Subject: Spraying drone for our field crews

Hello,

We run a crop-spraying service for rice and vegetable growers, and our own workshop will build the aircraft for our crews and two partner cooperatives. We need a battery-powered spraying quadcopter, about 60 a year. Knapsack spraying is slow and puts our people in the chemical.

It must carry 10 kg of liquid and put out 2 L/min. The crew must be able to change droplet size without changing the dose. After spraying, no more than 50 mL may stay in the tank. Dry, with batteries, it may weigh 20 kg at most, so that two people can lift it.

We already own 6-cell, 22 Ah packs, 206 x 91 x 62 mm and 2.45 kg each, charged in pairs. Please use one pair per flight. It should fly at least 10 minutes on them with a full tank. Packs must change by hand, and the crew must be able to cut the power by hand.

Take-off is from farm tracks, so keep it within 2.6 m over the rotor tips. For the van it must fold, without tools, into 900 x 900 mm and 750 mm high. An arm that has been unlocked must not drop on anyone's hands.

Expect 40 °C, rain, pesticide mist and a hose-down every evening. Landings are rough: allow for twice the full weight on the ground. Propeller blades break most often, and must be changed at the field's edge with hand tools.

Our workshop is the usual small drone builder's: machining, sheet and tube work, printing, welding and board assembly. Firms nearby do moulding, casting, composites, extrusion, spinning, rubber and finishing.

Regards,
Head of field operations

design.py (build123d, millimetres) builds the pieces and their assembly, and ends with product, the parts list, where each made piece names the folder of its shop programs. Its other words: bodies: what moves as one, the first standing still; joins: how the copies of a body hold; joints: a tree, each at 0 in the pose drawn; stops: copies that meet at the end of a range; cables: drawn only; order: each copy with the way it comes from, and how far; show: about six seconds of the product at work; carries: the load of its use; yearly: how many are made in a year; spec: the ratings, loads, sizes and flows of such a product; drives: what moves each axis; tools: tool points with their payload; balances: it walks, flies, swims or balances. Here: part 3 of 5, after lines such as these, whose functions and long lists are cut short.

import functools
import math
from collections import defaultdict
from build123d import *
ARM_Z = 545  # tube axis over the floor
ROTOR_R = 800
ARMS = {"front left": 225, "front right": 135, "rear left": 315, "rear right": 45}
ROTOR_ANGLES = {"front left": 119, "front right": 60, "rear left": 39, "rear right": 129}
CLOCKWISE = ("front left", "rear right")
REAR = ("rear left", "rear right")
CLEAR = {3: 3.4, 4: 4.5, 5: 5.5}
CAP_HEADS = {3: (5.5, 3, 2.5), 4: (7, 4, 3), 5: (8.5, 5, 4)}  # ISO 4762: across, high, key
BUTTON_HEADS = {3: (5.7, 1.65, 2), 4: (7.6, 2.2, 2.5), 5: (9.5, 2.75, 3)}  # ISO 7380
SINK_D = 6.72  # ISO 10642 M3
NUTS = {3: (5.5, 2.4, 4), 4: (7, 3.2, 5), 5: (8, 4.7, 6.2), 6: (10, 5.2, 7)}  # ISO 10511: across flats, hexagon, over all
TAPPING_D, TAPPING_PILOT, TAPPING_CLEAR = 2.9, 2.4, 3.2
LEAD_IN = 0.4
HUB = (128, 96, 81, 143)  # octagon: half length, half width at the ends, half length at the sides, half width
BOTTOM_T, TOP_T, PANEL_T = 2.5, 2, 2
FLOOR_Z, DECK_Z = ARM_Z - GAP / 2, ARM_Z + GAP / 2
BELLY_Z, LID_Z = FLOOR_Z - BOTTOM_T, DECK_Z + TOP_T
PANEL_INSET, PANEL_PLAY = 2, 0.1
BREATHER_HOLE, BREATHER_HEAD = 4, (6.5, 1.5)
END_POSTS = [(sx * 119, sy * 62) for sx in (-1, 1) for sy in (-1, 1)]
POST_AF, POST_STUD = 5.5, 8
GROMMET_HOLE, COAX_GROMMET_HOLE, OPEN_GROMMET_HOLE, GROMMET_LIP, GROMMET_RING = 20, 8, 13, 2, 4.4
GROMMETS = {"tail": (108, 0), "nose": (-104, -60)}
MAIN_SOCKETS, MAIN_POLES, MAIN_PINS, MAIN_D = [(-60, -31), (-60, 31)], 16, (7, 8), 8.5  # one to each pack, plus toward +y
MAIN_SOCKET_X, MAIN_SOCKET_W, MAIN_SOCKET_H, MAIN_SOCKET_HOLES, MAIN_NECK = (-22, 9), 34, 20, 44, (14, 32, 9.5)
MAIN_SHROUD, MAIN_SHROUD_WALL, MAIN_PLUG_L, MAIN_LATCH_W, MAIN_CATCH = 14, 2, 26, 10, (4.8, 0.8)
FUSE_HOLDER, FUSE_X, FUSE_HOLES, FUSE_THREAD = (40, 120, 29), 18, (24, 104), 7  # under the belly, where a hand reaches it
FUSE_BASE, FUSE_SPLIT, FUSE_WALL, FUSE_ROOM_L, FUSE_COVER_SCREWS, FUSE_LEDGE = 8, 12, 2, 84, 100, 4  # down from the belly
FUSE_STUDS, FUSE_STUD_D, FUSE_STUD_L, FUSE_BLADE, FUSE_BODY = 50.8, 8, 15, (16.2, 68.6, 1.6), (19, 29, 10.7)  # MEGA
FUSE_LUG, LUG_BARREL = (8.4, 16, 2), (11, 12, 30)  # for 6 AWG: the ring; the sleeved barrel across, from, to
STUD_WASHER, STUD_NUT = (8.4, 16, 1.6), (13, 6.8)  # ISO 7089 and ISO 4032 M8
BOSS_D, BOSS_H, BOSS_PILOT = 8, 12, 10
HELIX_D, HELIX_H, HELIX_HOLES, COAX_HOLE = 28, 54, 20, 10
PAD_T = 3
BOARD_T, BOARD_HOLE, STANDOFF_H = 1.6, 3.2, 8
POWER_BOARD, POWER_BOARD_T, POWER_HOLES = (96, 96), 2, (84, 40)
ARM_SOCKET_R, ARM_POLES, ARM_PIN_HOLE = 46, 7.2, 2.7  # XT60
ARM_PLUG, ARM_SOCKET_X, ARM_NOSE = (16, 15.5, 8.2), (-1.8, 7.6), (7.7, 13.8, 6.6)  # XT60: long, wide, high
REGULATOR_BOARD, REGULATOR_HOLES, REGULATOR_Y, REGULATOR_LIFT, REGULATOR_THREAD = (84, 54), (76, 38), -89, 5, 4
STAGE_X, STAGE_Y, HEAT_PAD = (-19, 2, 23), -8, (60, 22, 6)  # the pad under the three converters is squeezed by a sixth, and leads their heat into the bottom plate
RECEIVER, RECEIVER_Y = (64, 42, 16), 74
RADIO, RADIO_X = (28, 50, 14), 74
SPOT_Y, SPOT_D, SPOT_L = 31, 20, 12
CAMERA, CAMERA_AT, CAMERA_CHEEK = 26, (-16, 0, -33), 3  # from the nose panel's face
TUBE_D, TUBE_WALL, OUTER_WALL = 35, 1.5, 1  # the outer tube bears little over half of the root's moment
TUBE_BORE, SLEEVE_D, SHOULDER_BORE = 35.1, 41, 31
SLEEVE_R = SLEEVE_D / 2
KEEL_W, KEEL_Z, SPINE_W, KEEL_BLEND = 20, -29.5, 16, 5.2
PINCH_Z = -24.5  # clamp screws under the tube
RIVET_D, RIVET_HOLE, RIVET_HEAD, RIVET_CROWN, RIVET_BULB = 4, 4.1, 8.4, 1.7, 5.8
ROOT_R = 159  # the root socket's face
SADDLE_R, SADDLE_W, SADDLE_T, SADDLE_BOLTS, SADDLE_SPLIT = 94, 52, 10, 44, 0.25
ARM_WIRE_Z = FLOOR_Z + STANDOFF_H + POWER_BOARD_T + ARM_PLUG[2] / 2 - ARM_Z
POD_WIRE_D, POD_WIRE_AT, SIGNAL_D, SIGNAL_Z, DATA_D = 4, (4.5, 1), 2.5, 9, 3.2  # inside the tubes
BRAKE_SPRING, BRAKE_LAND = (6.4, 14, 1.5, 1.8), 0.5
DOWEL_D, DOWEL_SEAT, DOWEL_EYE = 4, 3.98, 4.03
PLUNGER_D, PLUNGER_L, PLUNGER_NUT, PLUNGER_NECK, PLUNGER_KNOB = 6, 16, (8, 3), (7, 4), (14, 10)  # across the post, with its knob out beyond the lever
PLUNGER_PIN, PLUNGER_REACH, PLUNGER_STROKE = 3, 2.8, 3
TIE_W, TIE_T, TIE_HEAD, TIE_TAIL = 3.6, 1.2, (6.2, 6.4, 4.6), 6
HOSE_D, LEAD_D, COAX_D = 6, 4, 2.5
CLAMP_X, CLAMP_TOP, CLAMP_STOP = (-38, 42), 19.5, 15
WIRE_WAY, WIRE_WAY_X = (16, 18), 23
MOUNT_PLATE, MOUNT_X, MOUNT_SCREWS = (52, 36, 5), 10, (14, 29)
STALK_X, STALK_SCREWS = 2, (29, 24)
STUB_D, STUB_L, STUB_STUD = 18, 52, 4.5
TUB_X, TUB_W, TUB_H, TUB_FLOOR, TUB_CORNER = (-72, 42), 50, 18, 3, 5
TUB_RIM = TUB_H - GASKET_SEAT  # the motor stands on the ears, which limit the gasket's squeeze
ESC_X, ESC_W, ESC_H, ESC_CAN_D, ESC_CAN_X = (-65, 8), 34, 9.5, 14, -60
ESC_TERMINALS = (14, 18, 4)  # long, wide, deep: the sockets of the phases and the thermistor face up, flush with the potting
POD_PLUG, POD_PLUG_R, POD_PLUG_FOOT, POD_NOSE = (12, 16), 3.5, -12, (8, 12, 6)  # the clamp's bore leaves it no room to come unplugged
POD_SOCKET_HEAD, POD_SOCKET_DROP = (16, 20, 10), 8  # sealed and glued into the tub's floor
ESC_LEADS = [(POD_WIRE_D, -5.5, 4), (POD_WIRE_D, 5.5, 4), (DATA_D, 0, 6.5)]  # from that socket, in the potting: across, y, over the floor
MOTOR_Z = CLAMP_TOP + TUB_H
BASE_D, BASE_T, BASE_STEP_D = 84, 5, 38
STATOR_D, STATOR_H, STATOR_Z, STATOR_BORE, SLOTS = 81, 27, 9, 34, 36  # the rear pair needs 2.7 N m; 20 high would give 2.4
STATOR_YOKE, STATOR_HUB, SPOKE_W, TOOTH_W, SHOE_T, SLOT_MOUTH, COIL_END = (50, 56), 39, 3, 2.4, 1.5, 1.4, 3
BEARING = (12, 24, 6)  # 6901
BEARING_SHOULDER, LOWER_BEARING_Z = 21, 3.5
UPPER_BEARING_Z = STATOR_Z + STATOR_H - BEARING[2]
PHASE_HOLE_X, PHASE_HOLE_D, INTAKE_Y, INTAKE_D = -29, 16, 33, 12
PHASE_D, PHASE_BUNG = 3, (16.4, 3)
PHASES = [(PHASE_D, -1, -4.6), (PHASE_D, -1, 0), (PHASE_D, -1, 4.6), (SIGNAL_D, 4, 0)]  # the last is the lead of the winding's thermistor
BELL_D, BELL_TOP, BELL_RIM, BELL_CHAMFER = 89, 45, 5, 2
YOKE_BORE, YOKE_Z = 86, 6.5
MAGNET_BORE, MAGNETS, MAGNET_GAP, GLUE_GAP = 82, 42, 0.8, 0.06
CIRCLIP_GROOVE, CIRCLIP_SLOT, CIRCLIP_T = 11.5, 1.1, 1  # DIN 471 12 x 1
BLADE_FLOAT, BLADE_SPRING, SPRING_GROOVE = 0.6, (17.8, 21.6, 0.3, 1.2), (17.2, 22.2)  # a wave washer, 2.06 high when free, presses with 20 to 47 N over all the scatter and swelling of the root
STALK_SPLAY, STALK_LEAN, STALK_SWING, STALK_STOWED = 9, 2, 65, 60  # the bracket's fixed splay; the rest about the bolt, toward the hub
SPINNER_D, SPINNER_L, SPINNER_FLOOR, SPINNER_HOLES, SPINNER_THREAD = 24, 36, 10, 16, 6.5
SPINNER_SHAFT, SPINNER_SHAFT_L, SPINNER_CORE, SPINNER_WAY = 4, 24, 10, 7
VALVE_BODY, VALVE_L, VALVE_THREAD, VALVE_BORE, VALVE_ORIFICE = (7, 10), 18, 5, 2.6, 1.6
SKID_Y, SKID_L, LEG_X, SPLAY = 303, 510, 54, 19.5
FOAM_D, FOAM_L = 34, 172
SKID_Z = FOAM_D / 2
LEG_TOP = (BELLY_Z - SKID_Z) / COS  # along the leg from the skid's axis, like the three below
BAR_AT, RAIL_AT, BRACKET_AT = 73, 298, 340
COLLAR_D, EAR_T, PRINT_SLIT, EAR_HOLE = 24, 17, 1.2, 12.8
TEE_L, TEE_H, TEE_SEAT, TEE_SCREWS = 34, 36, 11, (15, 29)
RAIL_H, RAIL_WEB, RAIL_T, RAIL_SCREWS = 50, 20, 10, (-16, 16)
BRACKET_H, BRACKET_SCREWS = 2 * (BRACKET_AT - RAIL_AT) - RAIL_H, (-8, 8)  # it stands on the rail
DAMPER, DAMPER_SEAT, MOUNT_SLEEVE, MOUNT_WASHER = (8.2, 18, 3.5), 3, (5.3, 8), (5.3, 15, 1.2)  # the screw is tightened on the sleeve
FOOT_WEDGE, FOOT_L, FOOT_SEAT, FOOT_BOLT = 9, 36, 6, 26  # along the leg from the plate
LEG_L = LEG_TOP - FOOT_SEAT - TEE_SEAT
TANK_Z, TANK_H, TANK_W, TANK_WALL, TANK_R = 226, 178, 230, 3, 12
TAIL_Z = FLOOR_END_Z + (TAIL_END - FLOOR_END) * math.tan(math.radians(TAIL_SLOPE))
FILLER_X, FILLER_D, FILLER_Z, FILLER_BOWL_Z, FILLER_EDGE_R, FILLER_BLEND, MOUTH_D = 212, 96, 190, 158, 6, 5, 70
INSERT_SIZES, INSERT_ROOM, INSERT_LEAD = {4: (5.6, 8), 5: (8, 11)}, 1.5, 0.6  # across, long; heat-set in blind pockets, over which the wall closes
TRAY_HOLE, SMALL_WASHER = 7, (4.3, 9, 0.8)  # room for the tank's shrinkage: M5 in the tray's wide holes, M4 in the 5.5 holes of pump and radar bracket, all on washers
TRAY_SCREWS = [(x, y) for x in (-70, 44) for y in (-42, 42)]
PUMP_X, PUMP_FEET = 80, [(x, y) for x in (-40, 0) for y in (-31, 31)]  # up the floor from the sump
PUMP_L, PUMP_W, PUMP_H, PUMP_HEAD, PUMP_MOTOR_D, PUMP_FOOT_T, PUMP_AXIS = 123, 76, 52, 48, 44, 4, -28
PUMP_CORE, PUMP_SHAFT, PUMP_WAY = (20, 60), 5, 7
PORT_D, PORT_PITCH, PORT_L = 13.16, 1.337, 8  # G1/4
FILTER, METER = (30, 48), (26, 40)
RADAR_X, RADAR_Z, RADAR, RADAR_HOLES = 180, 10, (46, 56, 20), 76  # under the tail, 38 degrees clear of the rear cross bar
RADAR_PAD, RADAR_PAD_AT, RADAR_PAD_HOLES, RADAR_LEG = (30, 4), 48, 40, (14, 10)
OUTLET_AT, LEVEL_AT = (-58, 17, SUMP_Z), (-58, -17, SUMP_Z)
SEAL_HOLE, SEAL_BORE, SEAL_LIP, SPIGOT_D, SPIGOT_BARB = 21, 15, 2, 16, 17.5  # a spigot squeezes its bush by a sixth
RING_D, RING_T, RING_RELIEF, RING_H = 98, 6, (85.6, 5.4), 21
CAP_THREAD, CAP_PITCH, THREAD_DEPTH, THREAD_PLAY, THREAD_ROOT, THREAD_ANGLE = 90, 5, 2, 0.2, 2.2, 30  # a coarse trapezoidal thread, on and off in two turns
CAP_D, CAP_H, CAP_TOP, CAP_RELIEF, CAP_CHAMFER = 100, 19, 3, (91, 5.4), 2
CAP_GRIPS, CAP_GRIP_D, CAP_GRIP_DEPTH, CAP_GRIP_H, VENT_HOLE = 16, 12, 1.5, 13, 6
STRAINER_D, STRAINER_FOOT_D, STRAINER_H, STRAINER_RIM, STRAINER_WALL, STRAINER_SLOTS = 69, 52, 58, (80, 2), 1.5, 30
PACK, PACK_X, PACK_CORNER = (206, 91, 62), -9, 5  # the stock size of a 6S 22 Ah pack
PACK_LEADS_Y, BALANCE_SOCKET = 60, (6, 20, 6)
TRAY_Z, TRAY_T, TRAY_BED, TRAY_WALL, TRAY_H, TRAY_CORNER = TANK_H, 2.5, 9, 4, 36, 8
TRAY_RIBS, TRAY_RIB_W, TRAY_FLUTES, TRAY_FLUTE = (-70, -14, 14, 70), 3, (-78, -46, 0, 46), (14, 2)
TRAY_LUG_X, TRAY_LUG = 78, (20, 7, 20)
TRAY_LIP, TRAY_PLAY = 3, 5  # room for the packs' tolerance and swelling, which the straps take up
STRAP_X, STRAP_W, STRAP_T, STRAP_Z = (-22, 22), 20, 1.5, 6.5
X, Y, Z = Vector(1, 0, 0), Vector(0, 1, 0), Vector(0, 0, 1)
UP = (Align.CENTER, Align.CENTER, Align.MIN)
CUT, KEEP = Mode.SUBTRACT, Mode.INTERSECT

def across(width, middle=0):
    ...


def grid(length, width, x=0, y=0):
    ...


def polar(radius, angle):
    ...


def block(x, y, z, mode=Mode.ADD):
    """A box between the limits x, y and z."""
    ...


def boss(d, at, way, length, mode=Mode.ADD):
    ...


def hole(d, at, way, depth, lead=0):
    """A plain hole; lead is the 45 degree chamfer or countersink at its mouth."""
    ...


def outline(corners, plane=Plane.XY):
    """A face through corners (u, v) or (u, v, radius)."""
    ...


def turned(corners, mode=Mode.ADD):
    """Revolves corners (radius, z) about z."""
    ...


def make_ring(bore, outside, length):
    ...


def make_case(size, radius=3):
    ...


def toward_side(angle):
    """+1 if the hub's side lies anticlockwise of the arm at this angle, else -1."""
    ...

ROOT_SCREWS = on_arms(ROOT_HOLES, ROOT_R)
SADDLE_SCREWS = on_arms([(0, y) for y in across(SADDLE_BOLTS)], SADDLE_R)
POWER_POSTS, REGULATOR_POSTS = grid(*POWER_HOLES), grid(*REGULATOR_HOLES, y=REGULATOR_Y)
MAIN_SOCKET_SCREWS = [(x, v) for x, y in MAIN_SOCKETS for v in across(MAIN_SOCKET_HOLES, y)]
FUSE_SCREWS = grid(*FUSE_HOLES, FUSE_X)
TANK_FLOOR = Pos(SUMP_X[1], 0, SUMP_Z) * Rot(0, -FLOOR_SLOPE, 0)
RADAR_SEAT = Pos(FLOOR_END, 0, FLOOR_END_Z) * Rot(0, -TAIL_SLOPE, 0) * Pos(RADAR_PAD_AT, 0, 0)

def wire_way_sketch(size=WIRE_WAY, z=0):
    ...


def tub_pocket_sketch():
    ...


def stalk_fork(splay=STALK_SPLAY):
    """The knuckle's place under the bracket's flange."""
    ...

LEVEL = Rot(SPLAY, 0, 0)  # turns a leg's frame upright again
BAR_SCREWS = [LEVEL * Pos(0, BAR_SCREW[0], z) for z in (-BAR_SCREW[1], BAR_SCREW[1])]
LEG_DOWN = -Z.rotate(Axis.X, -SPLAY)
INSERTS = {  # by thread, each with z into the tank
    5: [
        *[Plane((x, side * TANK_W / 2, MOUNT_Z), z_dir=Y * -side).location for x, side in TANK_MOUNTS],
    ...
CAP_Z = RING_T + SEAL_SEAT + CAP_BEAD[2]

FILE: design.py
def make_battery_tray():
    """The packs slide in from the front and drop behind its lip; the straps pass under them."""
    length, width = (size + TRAY_PLAY + 2 * TRAY_WALL for size in (PACK[0], 2 * PACK[1]))
    with BuildPart() as tray:
        with BuildSketch():
            with Locations((PACK_X, 0)):
                RectangleRounded(length, width, TRAY_CORNER)
        extrude(amount=TRAY_H)
        chamfer(tray.faces().sort_by(Axis.Z)[-1].edges(), 2)
        block(across(PACK[0] + TRAY_PLAY, PACK_X), across(width - 2 * TRAY_WALL), (TRAY_T, TRAY_H), CUT)
        block((PACK_X - length, PACK_X), across(width - 2 * TRAY_WALL), (TRAY_BED + TRAY_LIP, TRAY_H), CUT)
        for y in TRAY_RIBS:
            block(across(PACK[0] + TRAY_PLAY, PACK_X), across(TRAY_RIB_W, y), (TRAY_T, TRAY_BED))
        for x in TRAY_FLUTES:
            for side in (-1, 1):
                block(across(TRAY_FLUTE[0], PACK_X + x), across(2 * TRAY_FLUTE[1], side * width / 2), (TRAY_BED, TRAY_H), CUT)
        for x in STRAP_X:
            block(across(STRAP_W + 2, PACK_X + x), across(2 * PACK[1]), (TRAY_T, STRAP_Z), CUT)
        for side in (-1, 1):
            lug = [(width / 2 - 1, TRAY_BED), (width / 2 + TRAY_LUG[1], TRAY_BED, 1), (width / 2 + TRAY_LUG[1], TRAY_BED + TRAY_LUG[2], 3), (width / 2 - 1, TRAY_BED + TRAY_LUG[2])]
            extrude(outline([(side * u, *rest) for u, *rest in lug], Plane.YZ.offset(PACK_X + TRAY_LUG_X)), TRAY_LUG[0] / 2, both=True)
        for x, y in TRAY_SCREWS:
            hole(TRAY_HOLE, (x, y, 0), Z, TRAY_T)
    return tray.part


def make_radar_bracket():
    """A pad on the tank's sloping tail, with two legs that hold the radar level."""
    (length, thick), (leg_l, leg_w) = RADAR_PAD, RADAR_LEG
    with BuildPart() as bracket:
        for y in across(RADAR_HOLES):
            block(across(leg_l, RADAR_X), across(leg_w, y), (RADAR_Z, TAIL_Z))
            hole(TAPPING_PILOT, (RADAR_X, y, RADAR_Z), Z, BOSS_PILOT, LEAD_IN)
        split(bisect_by=Plane(RADAR_SEAT), keep=Keep.BOTTOM)
        with BuildSketch(Plane(RADAR_SEAT)):
            RectangleRounded(length, RADAR_HOLES + leg_w, 3)
            with GridLocations(0, RADAR_PAD_HOLES, 1, 2):
                Circle(CLEAR[5] / 2, mode=CUT)
        extrude(amount=-thick)
    return bracket.part


# ---------------------------------------------------------------- bought parts
def socket_head(head, key, length, m):
    turned([*head, (m / 2, 0), (m / 2, 0.12 * m - length), (0.38 * m, -length), (0, -length)])
    with BuildSketch(Plane.XY.offset(head[0][1])) as hexagon:
        RegularPolygon(key / 2, 6, major_radius=False)
    extrude(hexagon.sketch, -0.5 * m, mode=CUT)


def make_cap_screw(m, length):
    d, high, key = CAP_HEADS[m]
    with BuildPart() as screw:
        socket_head([(0, high), (0.45 * d, high), (d / 2, 0.9 * high), (d / 2, 0)], key, length, m)
    return screw.part


def make_button_screw(m, length):
    d, high, key = BUTTON_HEADS[m]
    with BuildPart() as screw:
        socket_head([(0, high), (0.27 * d, high), (0.45 * d, 0.45 * high), (d / 2, 0.15 * high), (d / 2, 0)], key, length, m)
    return screw.part


def make_countersunk_screw(length):
    with BuildPart() as screw:
        turned([(0, 0), (SINK_D / 2, 0), (1.5, 1.5 - SINK_D / 2), (1.5, 0.3 - length), (1.2, -length), (0, -length)])
        with BuildSketch():
            RegularPolygon(1, 6, major_radius=False)
        extrude(amount=-1.3, mode=CUT)
    return screw.part


def make_tapping_screw(length):
    r = TAPPING_D / 2
    with BuildPart() as screw:
        turned([(0, 2.4), (1.8, 2.4), (2.75, 1.4), (2.75, 0), (r, 0), (r, 2.3 - length), (0.3, -length), (0, -length)])
        block(across(2.8), across(0.6), (1.1, 2.4), CUT)
        block(across(0.6), across(2.8), (1.1, 2.4), CUT)
    return screw.part


def make_set_screw(m, length):
    with BuildPart() as screw:
        turned([(0, 0), (m / 2, 0), (m / 2, 0.12 * m - length), (0.38 * m, -length), (0, -length)])
        with BuildSketch():
            RegularPolygon(m / 4, 6, major_radius=False)
        extrude(amount=-m / 2, mode=CUT)
    return screw.part


def make_lock_nut(m):
    flats, hexagon, high = NUTS[m]
    with BuildPart() as nut:
        with BuildSketch():
            RegularPolygon(flats / 2, 6, major_radius=False)
        extrude(amount=hexagon)
        turned([(0, hexagon), (0.47 * flats, hexagon), (0.4 * flats, high), (0, high)])
        hole(m, (0, 0, 0), Z, high)
    return nut.part


def make_stud_nut():
    flats, high = STUD_NUT
    with BuildPart() as nut:
        with BuildSketch():
            RegularPolygon(flats / 2, 6, major_radius=False)
            Circle(FUSE_STUD_D / 2, mode=CUT)
        extrude(amount=high)
    return nut.part


def make_standoff(length, stud=0, deep=STANDOFF_H):
    with BuildPart() as standoff:
        with BuildSketch():
            RegularPolygon(POST_AF / 2, 6, major_radius=False)
        extrude(amount=length)
        hole(3, (0, 0, length), -Z, deep)
        if stud:
            boss(3, (0, 0, 0), -Z, stud)
    return standoff.part


def make_rivet(tube_wall):
    grip, r = (SLEEVE_D - TUBE_D) / 2 + tube_wall + 0.2, RIVET_D / 2
    with BuildPart() as rivet:
        turned([(0, 0.5), (1.2, 0.5), (1.2, RIVET_CROWN), (0.32 * RIVET_HEAD, 1.4), (RIVET_HEAD / 2, 0.6), (RIVET_HEAD / 2, 0), (r, 0), (r, -grip), (RIVET_BULB / 2, -grip - 0.4), (RIVET_BULB / 2, -grip - 2), (r, -grip - RIVET_D), (0, -grip - RIVET_D)])
    return rivet.part


def make_bearing_ring(bore, outside):
    with BuildPart() as ring:
        add(make_ring(bore, outside, BEARING[2]))
        chamfer(ring.edges().filter_by(GeomType.CIRCLE).filter_by(lambda e: min(abs(2 * e.radius - d) for d in BEARING[:2]) < 0.01), 0.3)
    return ring.part


def make_dowel():
    with BuildPart() as dowel:
        Cylinder(DOWEL_D / 2, SPINE_W, align=UP)
        chamfer(dowel.edges().filter_by(GeomType.CIRCLE), LEAD_IN)
    return dowel.part


def make_brake_spring():
    """As pressed. Its inner edge stands on z = 0."""
    bore, outside, thick, high = BRAKE_SPRING
    with BuildPart() as washer:
        turned([(bore / 2, 0), (bore / 2 + BRAKE_LAND, 0), (outside / 2, high - thick), (outside / 2, high), (outside / 2 - BRAKE_LAND, high), (bore / 2, thick)])
    return washer.part


def make_circlip():
    inner = CIRCLIP_GROOVE / 2
    with BuildPart() as ring:
        with BuildSketch():
            with Locations((0, 0.4)):
                Circle(inner + 1.4)
            with Locations((0, -inner)):
                Rectangle(10, 6)
            Circle(inner + 3.3, mode=KEEP)
            Circle(inner, mode=CUT)
            Rectangle(3.3, 2 * inner, align=(Align.CENTER, Align.MAX), mode=CUT)
            with Locations((-3.3, -6.5), (3.3, -6.5)):
                Circle(0.85, mode=CUT)
        extrude(amount=CIRCLIP_T)
    return ring.part


PLUNGER_END, PLUNGER_COLLAR = -PLUNGER_L - PLUNGER_NUT[1], (4.2, 1.5, -2)  # across, long, its front


def make_plunger_body():
    d, length, front = PLUNGER_COLLAR
    with BuildPart() as body:
        boss(PLUNGER_D, (0, 0, 0), -Z, PLUNGER_L)
        with BuildSketch(Plane.XY.offset(PLUNGER_END)):
            RegularPolygon(PLUNGER_NUT[0] / 2, 6, major_radius=False)
        extrude(amount=PLUNGER_NUT[1])
        hole(PLUNGER_PIN + 0.06, (0, 0, 0), -Z, -PLUNGER_END)
        hole(d + 0.2, (0, 0, front), -Z, length + PLUNGER_STROKE)
    return body.part


def make_plunger_pin():
    (d, length, front), (neck, neck_l), (knob, knob_l) = PLUNGER_COLLAR, PLUNGER_NECK, PLUNGER_KNOB
    r, under = PLUNGER_PIN / 2, PLUNGER_END - neck_l
    grip = [(neck / 2, under), (knob / 2, under - knob_l / 2, 1), (knob / 2, under - knob_l, 2), (0, under - knob_l)]
    with BuildPart() as pin:
        turned([(0, PLUNGER_REACH), (r, PLUNGER_REACH, 0.8), (r, PLUNGER_END), (neck / 2, PLUNGER_END), *grip])
        boss(d, (0, 0, front), -Z, length)
    return pin.part


def make_blade_spring():
    """Three waves, at its working height."""
    bore, outside, thick, high = BLADE_SPRING
    wave = (high - thick) / 2
    rims = [Edge.make_spline([(*polar(d / 2, a), wave + wave * math.cos(math.radians(3 * a))) for a in range(0, 360, 10)], periodic=True) for d in (bore, outside)]
    with BuildPart() as washer:
        extrude(Face.make_surface_from_curves(*rims), amount=thick, dir=Z)
    return washer.part

def make_tie(*bundle):
    """Drawn round the tube and the lines (d, y, z) that run under it."""
    with BuildSketch() as inside:
        Circle(TUBE_D / 2)
        for d, y, z in bundle:
            with Locations((y, z)):
                Circle(d / 2 + 0.1)
        if bundle:
            make_hull()
    wide, long, high = TIE_HEAD
    with BuildPart() as tie:
        extrude(Plane.YZ * offset(inside.sketch, TIE_T, mode=Mode.PRIVATE), TIE_W / 2, both=True)
        with Locations(Rot(-15, 0, 0) * Pos(0, 0, -TUBE_D / 2 - TIE_T / 2 - high / 2)):
            Box(wide, long, high)
            Box(TIE_W, TIE_T, high / 2 + TIE_TAIL, align=(Align.CENTER, Align.CENTER, Align.MAX))
        extrude(Plane.YZ * inside.sketch, wide, both=True, mode=CUT)
    return tie.part


TAIL_LEADS = [(SIGNAL_D if place % 2 == 0 else LEAD_D, *polar(GROMMET_RING, 60 * place)) for place in range(6)]


def make_grommet(size, leads, plate=BOTTOM_T):
    """With a hole of its own for each lead (d, x, y)."""
    r, rim, lip = size / 2, 0.575 * size, GROMMET_LIP
    with BuildPart() as grommet:
        turned([(0, lip), (rim, lip, 0.8), (rim, 0), (r, 0), (r, -plate), (rim, -plate), (rim, -plate - lip, 0.8), (0, -plate - lip)])
        for d, x, y in leads:
            hole(d, (x, y, lip), -Z, plate + 2 * lip)
    return grommet.part


def make_breather():
    r, (d, high) = BREATHER_HOLE / 2, BREATHER_HEAD
    with BuildPart() as plug:
        turned([(0, high), (d / 2, high, 1), (d / 2, 0), (r, 0), (r, -PANEL_T), (r + 0.4, -PANEL_T), (r - 0.3, -PANEL_T - 2), (r - 0.8, -PANEL_T - 2), (r - 0.8, 0), (0, 0)])
    return plug.part


def make_insert(m):
    """Drawn at its pocket's size: the knurls stand proud of that, and melt into the wall."""
    d, length = INSERT_SIZES[m]
    with BuildPart() as insert:
        Cylinder(d / 2, length, align=UP)
        chamfer(insert.edges().sort_by(Axis.Z)[-1], INSERT_LEAD)
        hole(m, (0, 0, 0), Z, length)
    return insert.part


@functools.cache
def make_stator_core():
    inner, outer = (d / 2 for d in STATOR_YOKE)
    shoe = STATOR_D / 2 - SHOE_T
    with BuildPart() as core:
        with BuildSketch():
            Circle(STATOR_D / 2)
            Circle(shoe, mode=CUT)
            with PolarLocations(shoe, SLOTS, start_angle=180 / SLOTS):
                Rectangle(4 * SHOE_T, SLOT_MOUTH, mode=CUT)
            with PolarLocations((outer + shoe) / 2, SLOTS):
                Rectangle(shoe - outer + 1, TOOTH_W)
            Circle(outer)
            Circle(inner, mode=CUT)
            with PolarLocations(inner / 2, 6):
                Rectangle(inner + 1, SPOKE_W)
            Circle(STATOR_HUB / 2)
            Circle(STATOR_BORE / 2, mode=CUT)
        extrude(amount=STATOR_H)
    return core.part


def make_stator_winding():
    inner, outer = STATOR_YOKE[1] / 2 + 0.2, STATOR_D / 2 - SHOE_T - 0.3
    with BuildPart() as winding:
        with BuildSketch(Plane.XY.offset(-COIL_END)):
            Circle(outer)
            Circle(inner, mode=CUT)
            with PolarLocations(outer, SLOTS, start_angle=180 / SLOTS):
                Rectangle(outer - inner + 6, 0.6, mode=CUT)
        extrude(amount=STATOR_H + 2 * COIL_END)
        add(make_stator_core(), mode=CUT)
    return winding.part


def make_magnet_ring():
    with BuildPart() as ring:
        with BuildSketch():
            Circle((YOKE_BORE - GLUE_GAP) / 2)
            Circle(MAGNET_BORE / 2, mode=CUT)
            with PolarLocations(MAGNET_BORE / 2, MAGNETS):
                Rectangle(2.6, MAGNET_GAP, mode=CUT)
        extrude(amount=STATOR_H)
    return ring.part


POTTING_H = TUB_RIM - TUB_FLOOR


def make_speed_controller(sockets=PHASES):
    length, width, deep = ESC_TERMINALS
    with BuildPart() as controller:
        with BuildSketch():
            with Locations((sum(ESC_X) / 2, 0)):
                RectangleRounded(ESC_X[1] - ESC_X[0], ESC_W, 6)
        extrude(amount=ESC_H)
        boss(ESC_CAN_D, (ESC_CAN_X + 1, 3 - ESC_W / 2, ESC_H + ESC_CAN_D / 2 - 1), Y, ESC_W - 6)  # capacitor
        block(across(length, PHASE_HOLE_X), across(width), (ESC_H, POTTING_H))
        for d, x, y in sockets:
            hole(d, (PHASE_HOLE_X + x, y, POTTING_H), -Z, deep)
    return controller.part


def make_pod_socket():
    """Its head lies on the tub's floor, z = 0, and its shroud hangs through it."""
    mouth = -TUB_FLOOR - POD_SOCKET_DROP
    with BuildPart() as socket:
        extrude(wire_way_sketch(POD_SOCKET_HEAD), POD_SOCKET_HEAD[2], Z)
        extrude(wire_way_sketch(POD_PLUG), -mouth, -Z)
        extrude(wire_way_sketch(POD_NOSE, mouth), POD_NOSE[2], Z, mode=CUT)
    return socket.part


def make_pod_plug():
    """About the tube's axis. The arm's wires enter its back, and the lamp's lead leaves its front."""
    mouth = CLAMP_TOP - POD_SOCKET_DROP
    with BuildPart() as plug:
        extrude(wire_way_sketch(POD_PLUG, POD_PLUG_FOOT), mouth - POD_PLUG_FOOT, Z)
        extrude(wire_way_sketch(POD_NOSE, mouth), POD_NOSE[2], Z)
    return plug.part


def make_potting():
    """As it has set, on the tub's floor."""
    with BuildPart() as resin:
        extrude(Pos(0, 0, -TUB_FLOOR) * tub_pocket_sketch(), POTTING_H, Z)
        add([make_speed_controller(sockets=()), make_pod_socket()], mode=CUT)
        for d, y, z in ESC_LEADS:
            hole(d, (ESC_X[1] - 1, y, z), X, WIRE_WAY_X - ESC_X[1])
    return resin.part


def make_stub_antenna():
    r = STUB_D / 2
    with BuildPart() as antenna:
        turned([(0, STUB_STUD), (2, STUB_STUD), (2, 0), (r - 1, 0), (r, -6), (r, -STUB_L, 4), (0, -STUB_L)])
    return antenna.part


def make_helix_antenna():
    with BuildPart() as antenna:
        turned([(0, HELIX_H), (HELIX_D / 2 - 1, HELIX_H, 4), (HELIX_D / 2, 0), (4, 0), (4, -6), (0, -6)])
        for x in across(HELIX_HOLES):
            hole(3, (x, 0, 0), Z, 6)
    return antenna.part


def make_spot_lamp():
    with BuildPart() as lamp:
        turned([(0, SPOT_L + 1), (SPOT_D / 2 - 3, SPOT_L + 1), (SPOT_D / 2, SPOT_L - 1), (SPOT_D / 2, 0), (0, 0)])
    return lamp.part


def make_camera():
    with BuildPart() as camera:
        Box(CAMERA, CAMERA, CAMERA)
        fillet(camera.edges().filter_by(Axis.Y), 4)
        boss(16, (-CAMERA / 2, 0, 0), -X, 7)
        hole(11, (-CAMERA / 2 - 7, 0, 0), X, 1, 1)
        for side in (-1, 1):
            hole(3, (0, side * CAMERA / 2, 0), Y * -side, 5)
    return camera.part


MAIN_MOUTH = (MAIN_SOCKET_X[0], 0, -MAIN_SOCKET_H / 2)
MAIN_CAVITY = (MAIN_SOCKET_W - 2 * MAIN_SHROUD_WALL, MAIN_SOCKET_H - 2 * MAIN_SHROUD_WALL)


def make_main_socket():
    """It hangs under z = 0 and opens forward. Its pins stand back in the shroud, and being unlike they key it."""
    mouth, _, middle = MAIN_MOUTH
    with BuildPart() as socket:
        block(MAIN_SOCKET_X, across(MAIN_SOCKET_W), (-MAIN_SOCKET_H, 0))
        fillet(socket.edges().filter_by(Axis.X), 3)
        with BuildSketch():
            SlotCenterToCenter(MAIN_SOCKET_HOLES, 9, rotation=90)
        extrude(amount=-6)
        with BuildSketch():
            RectangleRounded(*MAIN_NECK[:2], 3)
        extrude(amount=BOTTOM_T + MAIN_NECK[2])
        block((mouth, mouth + MAIN_CATCH[0]), across(MAIN_LATCH_W), (-MAIN_SOCKET_H - MAIN_CATCH[1], -MAIN_SOCKET_H))
        block((mouth, mouth + MAIN_SHROUD), across(MAIN_CAVITY[0]), across(MAIN_CAVITY[1], middle), CUT)
        for y, d in zip(across(MAIN_POLES), MAIN_PINS):
            boss(d, (mouth + MAIN_SHROUD, y, middle), -X, MAIN_SHROUD - 4)
        for y in across(MAIN_SOCKET_HOLES):
            hole(3, (0, y, 0), -Z, 6)
    return socket.part


def make_main_plug():
    """About the socket's mouth. Its live contacts lie deep in their holes; the latch under it hooks behind the socket's catch."""
    under, catch = -MAIN_SOCKET_H / 2 - MAIN_CATCH[1] - 0.2, MAIN_CATCH[0] + 0.1
    with BuildPart() as plug:
        block((-MAIN_PLUG_L, 0), across(MAIN_SOCKET_W), across(MAIN_CAVITY[1]))
        fillet(plug.edges().filter_by(Axis.X), 3)
        block((0, MAIN_SHROUD - 0.2), *(across(size - 0.2) for size in MAIN_CAVITY))
        latch = [(-MAIN_PLUG_L, 0), (-MAIN_PLUG_L, under - 1.5), (catch + 4, under - 1.5), (catch + 4, under - 0.5), (catch, under + 0.9), (catch, under), (5 - MAIN_PLUG_L, under), (5 - MAIN_PLUG_L, 0)]
        extrude(outline(latch, Plane.XZ), MAIN_LATCH_W / 2, both=True)
        for y, d in zip(across(MAIN_POLES), MAIN_PINS):
            hole(d, (MAIN_SHROUD, y, 0), -X, MAIN_SHROUD)
    return plug.part


def make_arm_socket():
    """It lies on z = 0, with its pins at x = 0."""
    _, wide, high = ARM_PLUG
    with BuildPart() as socket:
        block(ARM_SOCKET_X, across(wide), (0, high))
        block((ARM_SOCKET_X[1], ARM_SOCKET_X[1] + ARM_NOSE[0]), across(ARM_NOSE[1]), across(ARM_NOSE[2], high / 2))
        chamfer(socket.edges().filter_by(Axis.X).filter_by(lambda e: abs(e.center().Y + ARM_NOSE[1] / 2) < 0.01), 2)  # keys it
        for y in across(ARM_POLES):
            boss(ARM_PIN_HOLE - 0.1, (0, y, 0), -Z, POWER_BOARD_T + 1)
    return socket.part


def make_arm_plug():
    length, wide, high = ARM_PLUG
    with BuildPart() as plug:
        block((ARM_SOCKET_X[1], ARM_SOCKET_X[1] + length), across(wide), (0, high))
        add(make_arm_socket(), mode=CUT)
    return plug.part


LUG_Z = FUSE_BASE + FUSE_BLADE[2]


def fuse_case(start, end):
    """A slice of the holder's case; z runs down from the belly. Its halves close on the lugs' sleeves."""
    wide, long, high = FUSE_HOLDER
    with BuildPart() as case:
        add(make_case(FUSE_HOLDER))
        block(across(wide), across(long), (start, end), KEEP)
        block(across(wide - 2 * FUSE_WALL), across(FUSE_ROOM_L), (FUSE_WALL, high - FUSE_WALL), CUT)
        for y in across(FUSE_STUDS):
            hole(LUG_BARREL[0], (0, y, FUSE_SPLIT), -X, wide)
    return case.part


def make_fuse_holder():
    with BuildPart() as holder:
        add(fuse_case(0, FUSE_SPLIT))
        for y in across(FUSE_STUDS):
            boss(FUSE_LUG[1] + 2, (0, y, 0), Z, FUSE_BASE)
            boss(FUSE_STUD_D, (0, y, FUSE_BASE), Z, FUSE_STUD_L)
        for x, y in grid(*FUSE_HOLES):
            hole(3, (x, y, 0), Z, FUSE_THREAD)
        for y in across(FUSE_COVER_SCREWS):
            hole(3, (0, y, FUSE_SPLIT), -Z, FUSE_THREAD)
    return holder.part


def make_fuse_cover():
    wide, long, high = FUSE_HOLDER
    with BuildPart() as cover:
        add(fuse_case(FUSE_SPLIT, high))
        for side in (-1, 1):
            block(across(wide), (side * (FUSE_ROOM_L / 2 + FUSE_WALL), side * long), (FUSE_SPLIT + FUSE_LEDGE, high), CUT)
            hole(CLEAR[3], (0, side * FUSE_COVER_SCREWS / 2, FUSE_SPLIT), Z, FUSE_LEDGE)
    return cover.part


def make_main_fuse():
    wide, long, thick = FUSE_BLADE
    with BuildPart() as fuse:
        with BuildSketch():
            RectangleRounded(wide, long, 3)
            with GridLocations(0, FUSE_STUDS, 1, 2):
                Circle(FUSE_LUG[0] / 2, mode=CUT)
        extrude(amount=thick)
        with Locations((0, 0, thick / 2)):
            Box(*FUSE_BODY)
    return fuse.part


def make_fuse_lug():
    (bore, ring, thick), (d, start, end) = FUSE_LUG, LUG_BARREL
    with BuildPart() as lug:
        Cylinder(ring / 2, thick, align=UP)
        block((-start - 1, 0), across(MAIN_D), (0, thick))
        boss(d, (-start, 0, FUSE_SPLIT - LUG_Z), -X, end - start)
        hole(bore, (0, 0, 0), Z, thick)
    return lug.part


def make_heat_pad():
    with BuildPart() as pad:
        Box(*HEAT_PAD, align=UP)
    return pad.part


def make_pack():
    with BuildPart() as pack:
        Box(*PACK, align=UP)
        fillet(pack.edges().filter_by(Axis.X), PACK_CORNER)
        with Locations((-PACK[0] / 2, 0, PACK[2] - 2 * BALANCE_SOCKET[2])):
            Box(*BALANCE_SOCKET, align=(Align.MIN, Align.CENTER, Align.CENTER), mode=CUT)
    return pack.part


def make_strap():
    half, top = PACK[1], TRAY_BED + PACK[2]
    loop = lambda out: outline([(-half - out, STRAP_Z - out, 2 + out), (half + out, STRAP_Z - out, 2 + out), (half + out, top + out, PACK_CORNER + out), (-half - out, top + out, PACK_CORNER + out)], Plane.YZ)
    with BuildPart() as strap:
        extrude(loop(STRAP_T), STRAP_W / 2, both=True)
        extrude(loop(0), STRAP_W / 2, both=True, mode=CUT)
    return strap.part


PUMP_PORT_X = (PUMP_L - PUMP_HEAD) / 2


def make_pump():
    """It hangs by its feet from z = 0."""
    end = PUMP_L / 2
    with BuildPart() as pump:
        block((end - PUMP_HEAD, end), across(PUMP_H), (-PUMP_H, -PUMP_FOOT_T))
        fillet(pump.edges().filter_by(Axis.X), 8)
        boss(PUMP_MOTOR_D, (-end, 0, PUMP_AXIS), X, PUMP_L - PUMP_HEAD)
        feet = (PUMP_FEET[0][0] - 8, PUMP_FEET[-1][0] + 8)
        block(feet, across(PUMP_W), (-PUMP_FOOT_T, 0))
        block(feet, across(24), (-14, 0))
        for x, y in PUMP_FEET:
            hole(CLEAR[5], (x, y, 0), -Z, PUMP_FOOT_T)
        hole(PUMP_CORE[0] + 0.2, (6 - end, 0, PUMP_AXIS), X, PUMP_CORE[1] + 0.2)
        hole(PUMP_SHAFT + 0.1, (-end, 0, PUMP_AXIS), X, 6)
        hole(PUMP_WAY, (PUMP_PORT_X, -PUMP_H, PUMP_AXIS), Y, 2 * PUMP_H)
        for side in (-1, 1):
            hole(PORT_D, (PUMP_PORT_X, side * PUMP_H / 2, PUMP_AXIS), Y * -side, PORT_L + 1)
    return pump.part


def make_pump_rotor():
    with BuildPart() as rotor:
        boss(PUMP_CORE[0], (6.1 - PUMP_L / 2, 0, PUMP_AXIS), X, PUMP_CORE[1])
        boss(PUMP_SHAFT, (1 - PUMP_L / 2, 0, PUMP_AXIS), X, 6)
    return rotor.part


def make_filter():
    d, length = FILTER
    with BuildPart() as body:
        turned([(0, -PORT_L), (PORT_D / 2, -PORT_L), (PORT_D / 2, 0), (9, 0), (9, 6), (d / 2, 9), (d / 2, length - 14), (7.5, length - 10), (7.5, length), (0, length)])
        hole(PUMP_WAY, (0, 0, -PORT_L), Z, length + PORT_L)
        hole(8.1, (0, 0, length), -Z, 12)
    return body.part


def make_flow_meter():
    d, length = METER
    with BuildPart() as meter:
        turned([(0, -PORT_L), (PORT_D / 2, -PORT_L), (PORT_D / 2, 0), (9, 0), (9, 6), (d / 2, 8), (d / 2, length - 10), (9, length - 8), (9, length), (0, length)])
        hole(PUMP_WAY, (0, 0, -PORT_L), Z, length + PORT_L)
        hole(PORT_D, (0, 0, length), -Z, PORT_L + 1)
    return meter.part


BRANCH_Z, BRANCH_Y, BRANCH_REACH = 12, 6, 22


def make_hose_tee():
    with BuildPart() as tee:
        turned([(0, -PORT_L), (PORT_D / 2, -PORT_L), (PORT_D / 2, 0), (8, 0), (8, BRANCH_Z + 7, 3), (0, BRANCH_Z + 7)])
        with BuildSketch(Plane.YZ):
            with Locations((0, BRANCH_Z)):
                SlotCenterToCenter(2 * BRANCH_Y, 11)
        extrude(amount=BRANCH_REACH)
        hole(PUMP_WAY + 3, (0, 0, -PORT_L), Z, PORT_L + BRANCH_Z + 3)
        for y in (-BRANCH_Y, BRANCH_Y):
            hole(4, (BRANCH_REACH, y, BRANCH_Z), -X, BRANCH_REACH - 1)
            hole(HOSE_D + 0.1, (BRANCH_REACH, y, BRANCH_Z), -X, 12)
    return tee.part


OUTLET_DROP, OUTLET_REACH, OUTLET_D = 14, 20, 18
COCK_D, COCK_BORE, COCK_BALL, COCK_STEM, COCK_PLAY = 18, 7, 11, 5, 0.1
COCK_X, COCK_NECK, COCK_HANDLE = (-11, 22), (10, 14), (26, 6, 9)  # about its ball
SEAL_TOP = TANK_WALL + SEAL_LIP
BARB_TOP = SEAL_TOP + 2
SPIGOT = [(11, -SEAL_LIP - 2), (11, -SEAL_LIP), (SPIGOT_D / 2, -SEAL_LIP), (SPIGOT_D / 2, SEAL_TOP), (SPIGOT_BARB / 2, SEAL_TOP), (SEAL_BORE / 2, BARB_TOP)]


def make_sealing_bush():
    r, bore = SEAL_HOLE / 2, SEAL_BORE / 2
    with BuildPart() as bush:
        turned([(bore, -SEAL_LIP), (r + 3, -SEAL_LIP), (r + 3, 0), (r, 0), (r, TANK_WALL + 0.1), (r + 1, TANK_WALL + 0.1), (r - 0.5, SEAL_TOP), (bore, SEAL_TOP)])
    return bush.part


OUTLET_PORTS = {"shut-off": Y, "drain": -X}


def make_outlet_tee():
    middle = Vector(0, 0, -OUTLET_DROP)
    with BuildPart() as tee:
        r = OUTLET_D / 2 + 1
        turned([(0, -OUTLET_DROP - r), (r, -OUTLET_DROP - r, 4), (r, -SEAL_LIP - 2), *SPIGOT, (0, BARB_TOP)])
        for way in OUTLET_PORTS.values():
            boss(OUTLET_D, middle, way, OUTLET_REACH)
        hole(8, (0, 0, BARB_TOP), -Z, BARB_TOP + OUTLET_DROP + 4.5)
        for way in OUTLET_PORTS.values():
            hole(COCK_BORE, middle, way, OUTLET_REACH)
            hole(PORT_D, middle + way * OUTLET_REACH, -way, PORT_L + 1)
    return tee.part


def make_valve_body():
    """About its ball. It screws in toward -x, and a hose pushes in at +x."""
    start, end = COCK_X
    with BuildPart() as body:
        boss(COCK_D, (start, 0, 0), X, end - start)
        boss(PORT_D, (start, 0, 0), -X, PORT_L)
        boss(COCK_NECK[0], (0, 0, 0), Z, COCK_NECK[1])
        hole(COCK_BORE, (start - PORT_L, 0, 0), X, end - start + PORT_L)
        hole(8.1, (end, 0, 0), -X, 12)
        hole(COCK_STEM + COCK_PLAY, (0, 0, 0), Z, COCK_NECK[1])
        Sphere((COCK_BALL + COCK_PLAY) / 2, mode=CUT)
    return body.part


def make_valve_handle():
    """With its stem and ball; open, it lies along the pipe."""
    long, wide, high = COCK_HANDLE
    with BuildPart() as handle:
        Sphere(COCK_BALL / 2)
        boss(COCK_STEM, (0, 0, 0), Z, COCK_NECK[1] + 1)
        hole(COCK_BORE, (-COCK_BALL, 0, 0), X, 2 * COCK_BALL)
        with BuildSketch(Plane.XY.offset(COCK_NECK[1] + COCK_PLAY)):
            Circle(COCK_NECK[0] / 2)
            SlotOverall(long, wide)
        extrude(amount=high)
    return handle.part


def make_level_switch():
    r = SEAL_BORE / 2 - 0.5
    with BuildPart() as switch:
        turned([(0, -10), (5, -10), (5, -SEAL_LIP - 2), *SPIGOT, (3, BARB_TOP), (3, 12), (r, 12), (r, 30), (3, 30), (3, 38), (0, 38)])
    return switch.part


def make_radar():
    with BuildPart() as radar:
        add(make_case(RADAR, 8))
        with BuildSketch():
            SlotCenterToCenter(RADAR_HOLES, 14, rotation=90)
            with GridLocations(0, RADAR_HOLES, 1, 2):
                Circle(TAPPING_CLEAR / 2, mode=CUT)
        extrude(amount=PUMP_FOOT_T)
    return radar.part


def make_vent_valve():
    r = VENT_HOLE / 2
    with BuildPart() as valve:
        turned([(1.5, 1.5), (6, 1), (6, 0), (r, 0), (r, -CAP_TOP), (r + 0.7, -CAP_TOP), (r - 0.5, -CAP_TOP - 2), (1.5, -CAP_TOP - 2)])
    return valve.part


def make_spinner_case():
    """Its mounting face is z = 0; the shaft leaves toward -z."""
    with BuildPart() as case:
        Cylinder(SPINNER_D / 2, SPINNER_L, align=UP)
        hole(SPINNER_SHAFT + 0.06, (0, 0, 0), Z, 6)
        hole(SPINNER_CORE + 0.4, (0, 0, 6), Z, SPINNER_L - 12)
        for y in across(SPINNER_HOLES):
            hole(3, (0, y, 0), Z, SPINNER_THREAD)
    return case.part


def make_spinner_rotor():
    with BuildPart() as rotor:
        boss(SPINNER_CORE, (0, 0, 6.05), Z, SPINNER_L - 12.1)
        boss(SPINNER_SHAFT, (0, 0, 6.05), -Z, SPINNER_SHAFT_L + 6.05)
    return rotor.part


def make_check_valve():
    """It shuts the hose at the atomiser, and its orifice shares the flow evenly between left and right."""
    flats, body = VALVE_BODY
    with BuildPart() as valve:
        turned([(0, -VALVE_THREAD), (2.5, -VALVE_THREAD), (2.5, body), (2, body), (2, VALVE_L - 4), (2.5, VALVE_L - 4), (1.8, VALVE_L), (0, VALVE_L)])
        with BuildSketch():
            RegularPolygon(flats / 2, 6, major_radius=False, rotation=30)
        extrude(amount=body)
        hole(VALVE_BORE, (0, 0, 0), Z, VALVE_L)
        hole(VALVE_ORIFICE, (0, 0, 0), -Z, VALVE_THREAD)
    return valve.part


# ---------------------------------------------------------------- where each copy goes, in the order of assembly
PLACES, BODIES, JOINS = defaultdict(list), defaultdict(list, frame=[]), []
JOINTS, STOPS, DRIVES = [], [], []


def xyz(vector):
    return [round(v, 4) + 0.0 for v in Vector(vector)]


def point(frame, *at):
    return xyz((frame * Pos(*at)).position)


def heading(frame, way):
    return xyz((frame * Pos(way)).position - frame.position)


def facing(at, way, x=None):
    """The place of a screw or pin whose own z points along way."""
    return Plane(at, x_dir=x, z_dir=way).location


def spots(frame, points, z=0, way=Z):
    return [frame * facing((x, y, z), way) for x, y in points]


class Job:
    """Steps of assembly. Each copy comes in from way, which is given in its own coordinates."""

    def __init__(self):
        self.steps = []

    def put(self, piece, places, way=Z, travel=30, body="frame", join=None, **words):
        names, steps = [], {}
        for place in places if isinstance(places, list) else [places]:
            PLACES[piece].append(place)
            names.append(f"{piece}-{len(PLACES[piece])}")
            steps.setdefault(tuple(heading(place, way)), []).append(names[-1])
        BODIES[body] += names
        JOINS.extend([name, *join] for name in names if join)
        self.steps += [{"put": put, **(words or {"from": list(way), "travel": travel})} for way, put in steps.items()]
        return names if isinstance(places, list) else names[0]

    def along_with(self, piece, place, body="frame", join=None):
        """Another part of the bought unit that has just gone in."""
        name = Job().put(piece, place, body=body, join=join)
        self.steps[-1]["put"].append(name)
        return name

    def bring(self, name, job, way, travel):
        self.steps += [{"group": name, "steps": job.steps}, {"put": ["@" + name], "from": xyz(way), "travel": travel}]


def hinge(name, on, moves, frame, axis, **words):
    JOINTS.append({"name": name, "type": "hinge", "on": on, "moves": moves, "at": point(frame, 0, 0, 0), "axis": heading(frame, axis), **words})


def stops(joint, angles, *between):
    STOPS.extend({"joint": joint, "at": angle, "between": list(between)} for angle in angles)


def drive(joint, by, rated, peak, rpm):
    DRIVES.append({"joint": joint, "by": by, "rated": rated, "peak": peak, "speed": 6 * rpm, "brake": False})


HERE, TANK = Location(), Pos(0, 0, TANK_Z)
ARM = {name: Pos(0, 0, ARM_Z) * Rot(0, 0, angle) for name, angle in ARMS.items()}
POD = {name: arm * Pos(ROTOR_R, 0, 0) for name, arm in ARM.items()}
ARM_SOCKET = {name: arm * Pos(ARM_SOCKET_R, 0, ARM_WIRE_Z - ARM_PLUG[2] / 2) for name, arm in ARM.items()}
MOUNT = {name: POD[name] * Pos(STALK_X, 0, KEEL_Z - MOUNT_PLATE[2]) for name in REAR}
KNUCKLE = {name: MOUNT[name] * stalk_fork(STALK_SPLAY * toward_side(ARMS[name])) for name in REAR}
STALK = {name: KNUCKLE[name] * Rot(0, STALK_LEAN, 0) for name in REAR}
HEAD = {name: STALK[name] * Rot(0, 0, -90 * toward_side(ARMS[name])) for name in REAR}  # its hose comes down on the tail's side
PUMP = TANK * TANK_FLOOR * Pos(PUMP_X, 0, 0)
OUTLET = TANK * Pos(OUTLET_AT)
COCKS = {name: OUTLET * facing(way * (OUTLET_REACH - COCK_X[0]) - Z * OUTLET_DROP, -Z, way) for name, way in OUTLET_PORTS.items()}
RADAR_AT = TANK * facing((RADAR_X, 0, RADAR_Z), -Z, X)
SUCTION, DELIVERY = (PUMP * facing((PUMP_PORT_X, side * PUMP_H / 2, PUMP_AXIS), Y * side, X) for side in (1, -1))
TEE_AT = DELIVERY * Pos(0, 0, METER[1])
NOSE = Pos(PANEL_INSET - HUB[0], 0, ARM_Z)
BOARD_Z, REGULATOR_Z = FLOOR_Z + STANDOFF_H + POWER_BOARD_T, FLOOR_Z + REGULATOR_LIFT + BOARD_T
CAP = TANK * Pos(FILLER_X, 0, FILLER_Z + CAP_Z)


def side_frame(turn):
    """A skid with its two legs and all that sits on them."""
    job, side = Job(), Rot(0, 0, turn) * Pos(0, -SKID_Y, SKID_Z) * Rot(-SPLAY, 0, 0)
    skid = job.put("Skid", side * Pos(-SKID_L / 2, 0, 0))
    legs, collars = [], []
    for way in (-1, 1):
        foot = side * Pos(way * LEG_X, 0, 0)
        tee = job.put("Skid tee", foot, X * way, SKID_L / 2, join=(skid, "clamp"))
        job.put("Skid sleeve", side * facing((way * (SKID_L / 2 - FOAM_L), 0, 0), X * way), Z, FOAM_L + 10, join=(skid, "glue"))
        legs.append(job.put("Leg", foot * facing((0, 0, TEE_SEAT), Y, Z), X, 40, join=(tee, "clamp")))
        job.put("Tapping screw 2.9x16", [foot * facing((x, -EAR_T / 2, z), -Y) for x in (-EAR_HOLE, EAR_HOLE) for z in TEE_SCREWS])
        collars.append(job.put("Bar collar", foot * Pos(0, 0, BAR_AT), Z, LEG_L, join=(legs[-1], "clamp")))
    rail = job.put("Leg rail", side * Pos(0, 0, RAIL_AT), Z, LEG_L / 2)
    JOINS.extend([rail, leg, "clamp"] for leg in legs)
    job.put("Tapping screw 2.9x16", [side * facing((way * (LEG_X + EAR_HOLE), -EAR_T / 2, RAIL_AT + z), -Y) for way in (-1, 1) for z in RAIL_SCREWS])
    for way, leg in zip((-1, 1), legs):
        at = side * Pos(way * LEG_X, 0, BRACKET_AT)
        job.put("Right-hand tank bracket" if way > 0 else "Left-hand tank bracket", at, Z, LEG_L / 2, join=(leg, "clamp"))
        job.put("Tapping screw 2.9x16", [at * facing((-way * EAR_HOLE, -EAR_T / 2, z), -Y) for z in BRACKET_SCREWS])
        top = side * Pos(way * LEG_X, 0, LEG_TOP)
        job.put("Leg socket", top * LEVEL, -LEG_DOWN, 50)
        job.put("Cap screw M4x30", top * facing((way * COLLAR_D / 2, 0, -FOOT_BOLT), X * way), Z, 35)
        job.put("Lock nut M4", top * facing((-way * COLLAR_D / 2, 0, -FOOT_BOLT), X * -way), Z, 10)
    return job, collars, [side * Pos(x, 0, BAR_AT) * at * facing((-EAR_T / 2, 0, 0), -X) for x in (-LEG_X, LEG_X) for at in BAR_SCREWS]


def outlet_unit():
    """The shut-off is closed before the filter is opened; the drain empties the sump. Each handle's seats hold it where it is put."""
    job = Job()
    tee = job.put("Outlet tee", OUTLET)
    for name, turned_by in (("shut-off", 0), ("drain", 90)):
        body = job.put("Valve body", COCKS[name], X)
        handle = job.along_with("Valve handle", COCKS[name] * Rot(0, 0, -turned_by), f"{name} handle")
        hinge(name, "frame", f"{name} handle", COCKS[name], Z if turned_by else -Z, range=[0, 90], holds_by=[handle, body])
    return job, tee


def screw_to_tank(job, seats):
    job.put("Washer M4", seats)
    job.put("Button screw M4x12", [seat * Pos(0, 0, SMALL_WASHER[2]) for seat in seats])


def tank_unit():
    job = Job()
    tank = job.put("Tank", TANK)
    for piece, m in (("Tank insert", 5), ("Small tank insert", 4)):
        job.put(piece, [TANK * at for at in INSERTS[m]], -Z, 15, join=(tank, "press"))
    neck = job.put("Filler neck", TANK * Pos(FILLER_X, 0, FILLER_Z), join=(tank, "weld"))
    bushes = job.put("Sealing bush", [OUTLET, TANK * Pos(LEVEL_AT)], -Z, join=(tank, "snap"))
    outlet, tee = outlet_unit()
    job.bring("outlet", outlet, -Z, 50)
    JOINS.append([tee, bushes[0], "press"])
    job.put("Level switch", TANK * Pos(LEVEL_AT), -Z, 50, join=(bushes[1], "press"))
    pump = job.put("Pump", PUMP, -Z, 60)
    rotor = job.along_with("Pump rotor", PUMP, "pump rotor")
    hinge("pump", "frame", "pump rotor", PUMP * Pos(-PUMP_L / 4, 0, PUMP_AXIS), X)
    drive("pump", [pump, rotor], 0.19, 0.4, 3000)
    screw_to_tank(job, spots(PUMP, PUMP_FEET, -PUMP_FOOT_T, -Z))
    job.put("Line filter", SUCTION)
    job.put("Flow meter", DELIVERY)
    job.put("Hose tee", TEE_AT)
    job.put("Radar bracket", TANK, -Z)
    screw_to_tank(job, spots(TANK * RADAR_SEAT, [(0, y) for y in across(RADAR_PAD_HOLES)], -RADAR_PAD[1], -Z))
    job.put("Height radar", RADAR_AT)
    job.put("Tapping screw 2.9x13", spots(RADAR_AT, [(0, y) for y in across(RADAR_HOLES)], PUMP_FOOT_T))
    job.put("Battery tray", TANK * Pos(0, 0, TRAY_Z), Z, 50)
    job.put("Mount washer", spots(TANK, TRAY_SCREWS, TRAY_Z + TRAY_T))
    job.put("Button screw M5x12", spots(TANK, TRAY_SCREWS, TRAY_Z + TRAY_T + MOUNT_WASHER[2]))
    job.put("Cap seal", TANK * Pos(FILLER_X, 0, FILLER_Z + RING_T))
    job.put("Strainer", TANK * Pos(FILLER_X, 0, FILLER_Z + RING_H), Z, STRAINER_H + 10, join=(neck, "rests"))
    cap = job.put("Filler cap", CAP, body="cap", path=[[0, 0, 3 * CAP_PITCH], [0, 0, 20]], lead=CAP_PITCH, at=point(CAP, 0, 0, 0))
    job.put("Vent valve", CAP * Pos(0, 0, CAP_H), body="cap", join=(cap, "snap"))
    JOINTS.append({"name": "cap", "type": "screw", "on": "frame", "moves": "cap", "at": point(CAP, 0, 0, 0), "axis": [0, 0, 1], "pitch": CAP_PITCH, "range": [0, 720], "comes_out": True, "holds_by": ["Cap seal-1", cap]})
    return job

def fit_main_fuse(job):
    at = facing((FUSE_X, 0, BELLY_Z), -Z, X)
    studs = [at * Pos(0, y, LUG_Z) for y in across(FUSE_STUDS)]
    job.put("Fuse holder", at)
    job.put("Button screw M3x8", spots(HERE, FUSE_SCREWS, FLOOR_Z))
    job.put("Main fuse", at * Pos(0, 0, FUSE_BASE))
    job.put("Fuse lug", studs)
    job.put("Washer M8", [stud * Pos(0, 0, FUSE_LUG[2]) for stud in studs])
    job.put("Nut M8", [stud * Pos(0, 0, FUSE_LUG[2] + STUD_WASHER[2]) for stud in studs])
    job.put("Fuse cover", at)
    job.put("Button screw M3x10", spots(at, [(0, y) for y in across(FUSE_COVER_SCREWS)], FUSE_SPLIT + FUSE_LEDGE))


def hub_floor():
    job = Job()
    plate = job.put("Bottom plate", Pos(0, 0, BELLY_Z))
    sockets = {name: job.put("Root socket", arm * Pos(ROOT_R, 0, 0), Z, 50) for name, arm in ARM.items()}
    job.put("Button screw M3x8", spots(HERE, ROOT_SCREWS, BELLY_Z, -Z))
    job.put("Root saddle", [arm * facing((SADDLE_R, 0, 0), X, Y) for arm in ARM.values()], Y, 50)
    job.put("Button screw M3x8", spots(HERE, SADDLE_SCREWS, BELLY_Z, -Z))
    for piece, place in (("Grommet", "tail"), ("Coax grommet", "nose")):
        job.put(piece, Pos(*GROMMETS[place], FLOOR_Z), join=(plate, "snap"))
    job.put("Main socket", spots(HERE, MAIN_SOCKETS, BELLY_Z), -Z)
    job.put("Button screw M3x8", spots(HERE, MAIN_SOCKET_SCREWS, FLOOR_Z))
    fit_main_fuse(job)
    job.put("Board standoff", spots(HERE, POWER_POSTS, FLOOR_Z))
    job.put("Button screw M3x6", spots(HERE, POWER_POSTS, BELLY_Z, -Z))
    power = Job()  # its sockets and the two main leads are soldered on the bench
    board = power.put("Power board", Pos(0, 0, FLOOR_Z + STANDOFF_H))
    power.put("Arm socket", list(ARM_SOCKET.values()), Z, 10, join=(board, "solder"))
    job.bring("power board", power, Z, 30)
    job.put("Short standoff", spots(HERE, REGULATOR_POSTS, FLOOR_Z))
    job.put("Lock nut M3", spots(HERE, REGULATOR_POSTS, BELLY_Z, -Z))
    job.put("Heat pad", Pos(STAGE_X[1], REGULATOR_Y + STAGE_Y, FLOOR_Z), join=(plate, "glue"))
    job.put("Regulator board", Pos(0, REGULATOR_Y, FLOOR_Z + REGULATOR_LIFT))
    job.put("Button screw M3x5", spots(HERE, POWER_POSTS, BOARD_Z) + spots(HERE, REGULATOR_POSTS, REGULATOR_Z))
    for unit, piece, at in (("RTK receiver", "Receiver pad", (0, RECEIVER_Y)), ("Radio", "Radio pad", (RADIO_X, 0))):  # the pads keep them off the floor
        pad = job.put(piece, Pos(*at, FLOOR_Z), join=(plate, "glue"))
        job.put(unit, Pos(*at, FLOOR_Z + PAD_T), join=(pad, "glue"))
    job.put("Spacer post", spots(HERE, END_POSTS, FLOOR_Z))
    job.put("Lock nut M3", spots(HERE, END_POSTS, BELLY_Z, -Z))
    return job, sockets


def pinch(job, screw, frame, places, body="frame"):
    job.put(screw, [frame * facing((x, KEEL_W / 2, PINCH_Z), Y) for x in places], body=body)


def rivet(job, piece, frame, places, body="frame"):
    job.put(piece, [frame * facing((x, side * SLEEVE_R, 0), Y * side) for side in (-1, 1) for x in places], body=body)


def motor(name):
    """Stator, yoke and magnets are bonded with retaining compound; the bearings' outer rings get it too, against heat.
    The finished bell is balanced to G6.3, and its shaft then slides into the bearings by hand."""
    job, arm, rotor = Job(), f"{name} arm", f"{name} rotor"
    at = POD[name] * Pos(0, 0, MOTOR_Z)
    spun = at * Rot(0, 0, ROTOR_ANGLES[name] - ARMS[name])
    base = job.put("Motor base", at, body=arm)
    job.put("Phase bung", at * Pos(PHASE_HOLE_X, 0, BASE_T - PHASE_BUNG[1]), Z, 10, arm, (base, "press"))
    for z, way in ((LOWER_BEARING_Z, -Z), (UPPER_BEARING_Z, Z)):
        job.put("Bearing outer ring", at * Pos(0, 0, z), way, 15, arm, (base, "press"))
        job.along_with("Bearing inner ring", at * Pos(0, 0, z), rotor)
        if z == LOWER_BEARING_Z:
            job.put("Bearing spacer", at * Pos(0, 0, z + BEARING[2]), body=rotor)
    stator = job.put("Stator core", at * Pos(0, 0, STATOR_Z), body=arm, join=(base, "glue"))
    job.along_with("Stator winding", at * Pos(0, 0, STATOR_Z), arm)
    bell = Job()
    cap = bell.put("Bell cap", spun * Pos(0, 0, BELL_TOP), body=rotor)
    shaft = bell.put("Rotor shaft", spun * Pos(0, 0, BELL_TOP), Z, 45, rotor, (cap, "press"))
    yoke = bell.put("Rotor yoke", spun * Pos(0, 0, YOKE_Z), -Z, 40, rotor, (cap, "glue"))
    magnets = bell.put("Magnet ring", spun * Pos(0, 0, STATOR_Z), -Z, 35, rotor, (yoke, "glue"))
    job.bring(f"{name} bell", bell, Z, 45)
    job.put("Circlip", spun * Pos(0, 0, LOWER_BEARING_Z - CIRCLIP_T), -Z, 10, rotor, (shaft, "snap"))
    hinge(rotor, arm, rotor, at * Pos(0, 0, STATOR_Z + STATOR_H / 2), -Z if name in CLOCKWISE else Z)
    drive(rotor, [stator, magnets], 3.2, 7.4, 4200)  # 4200 rpm on charged packs, as at a full tank's take-off; about 3800 at 44.4 V
    return job
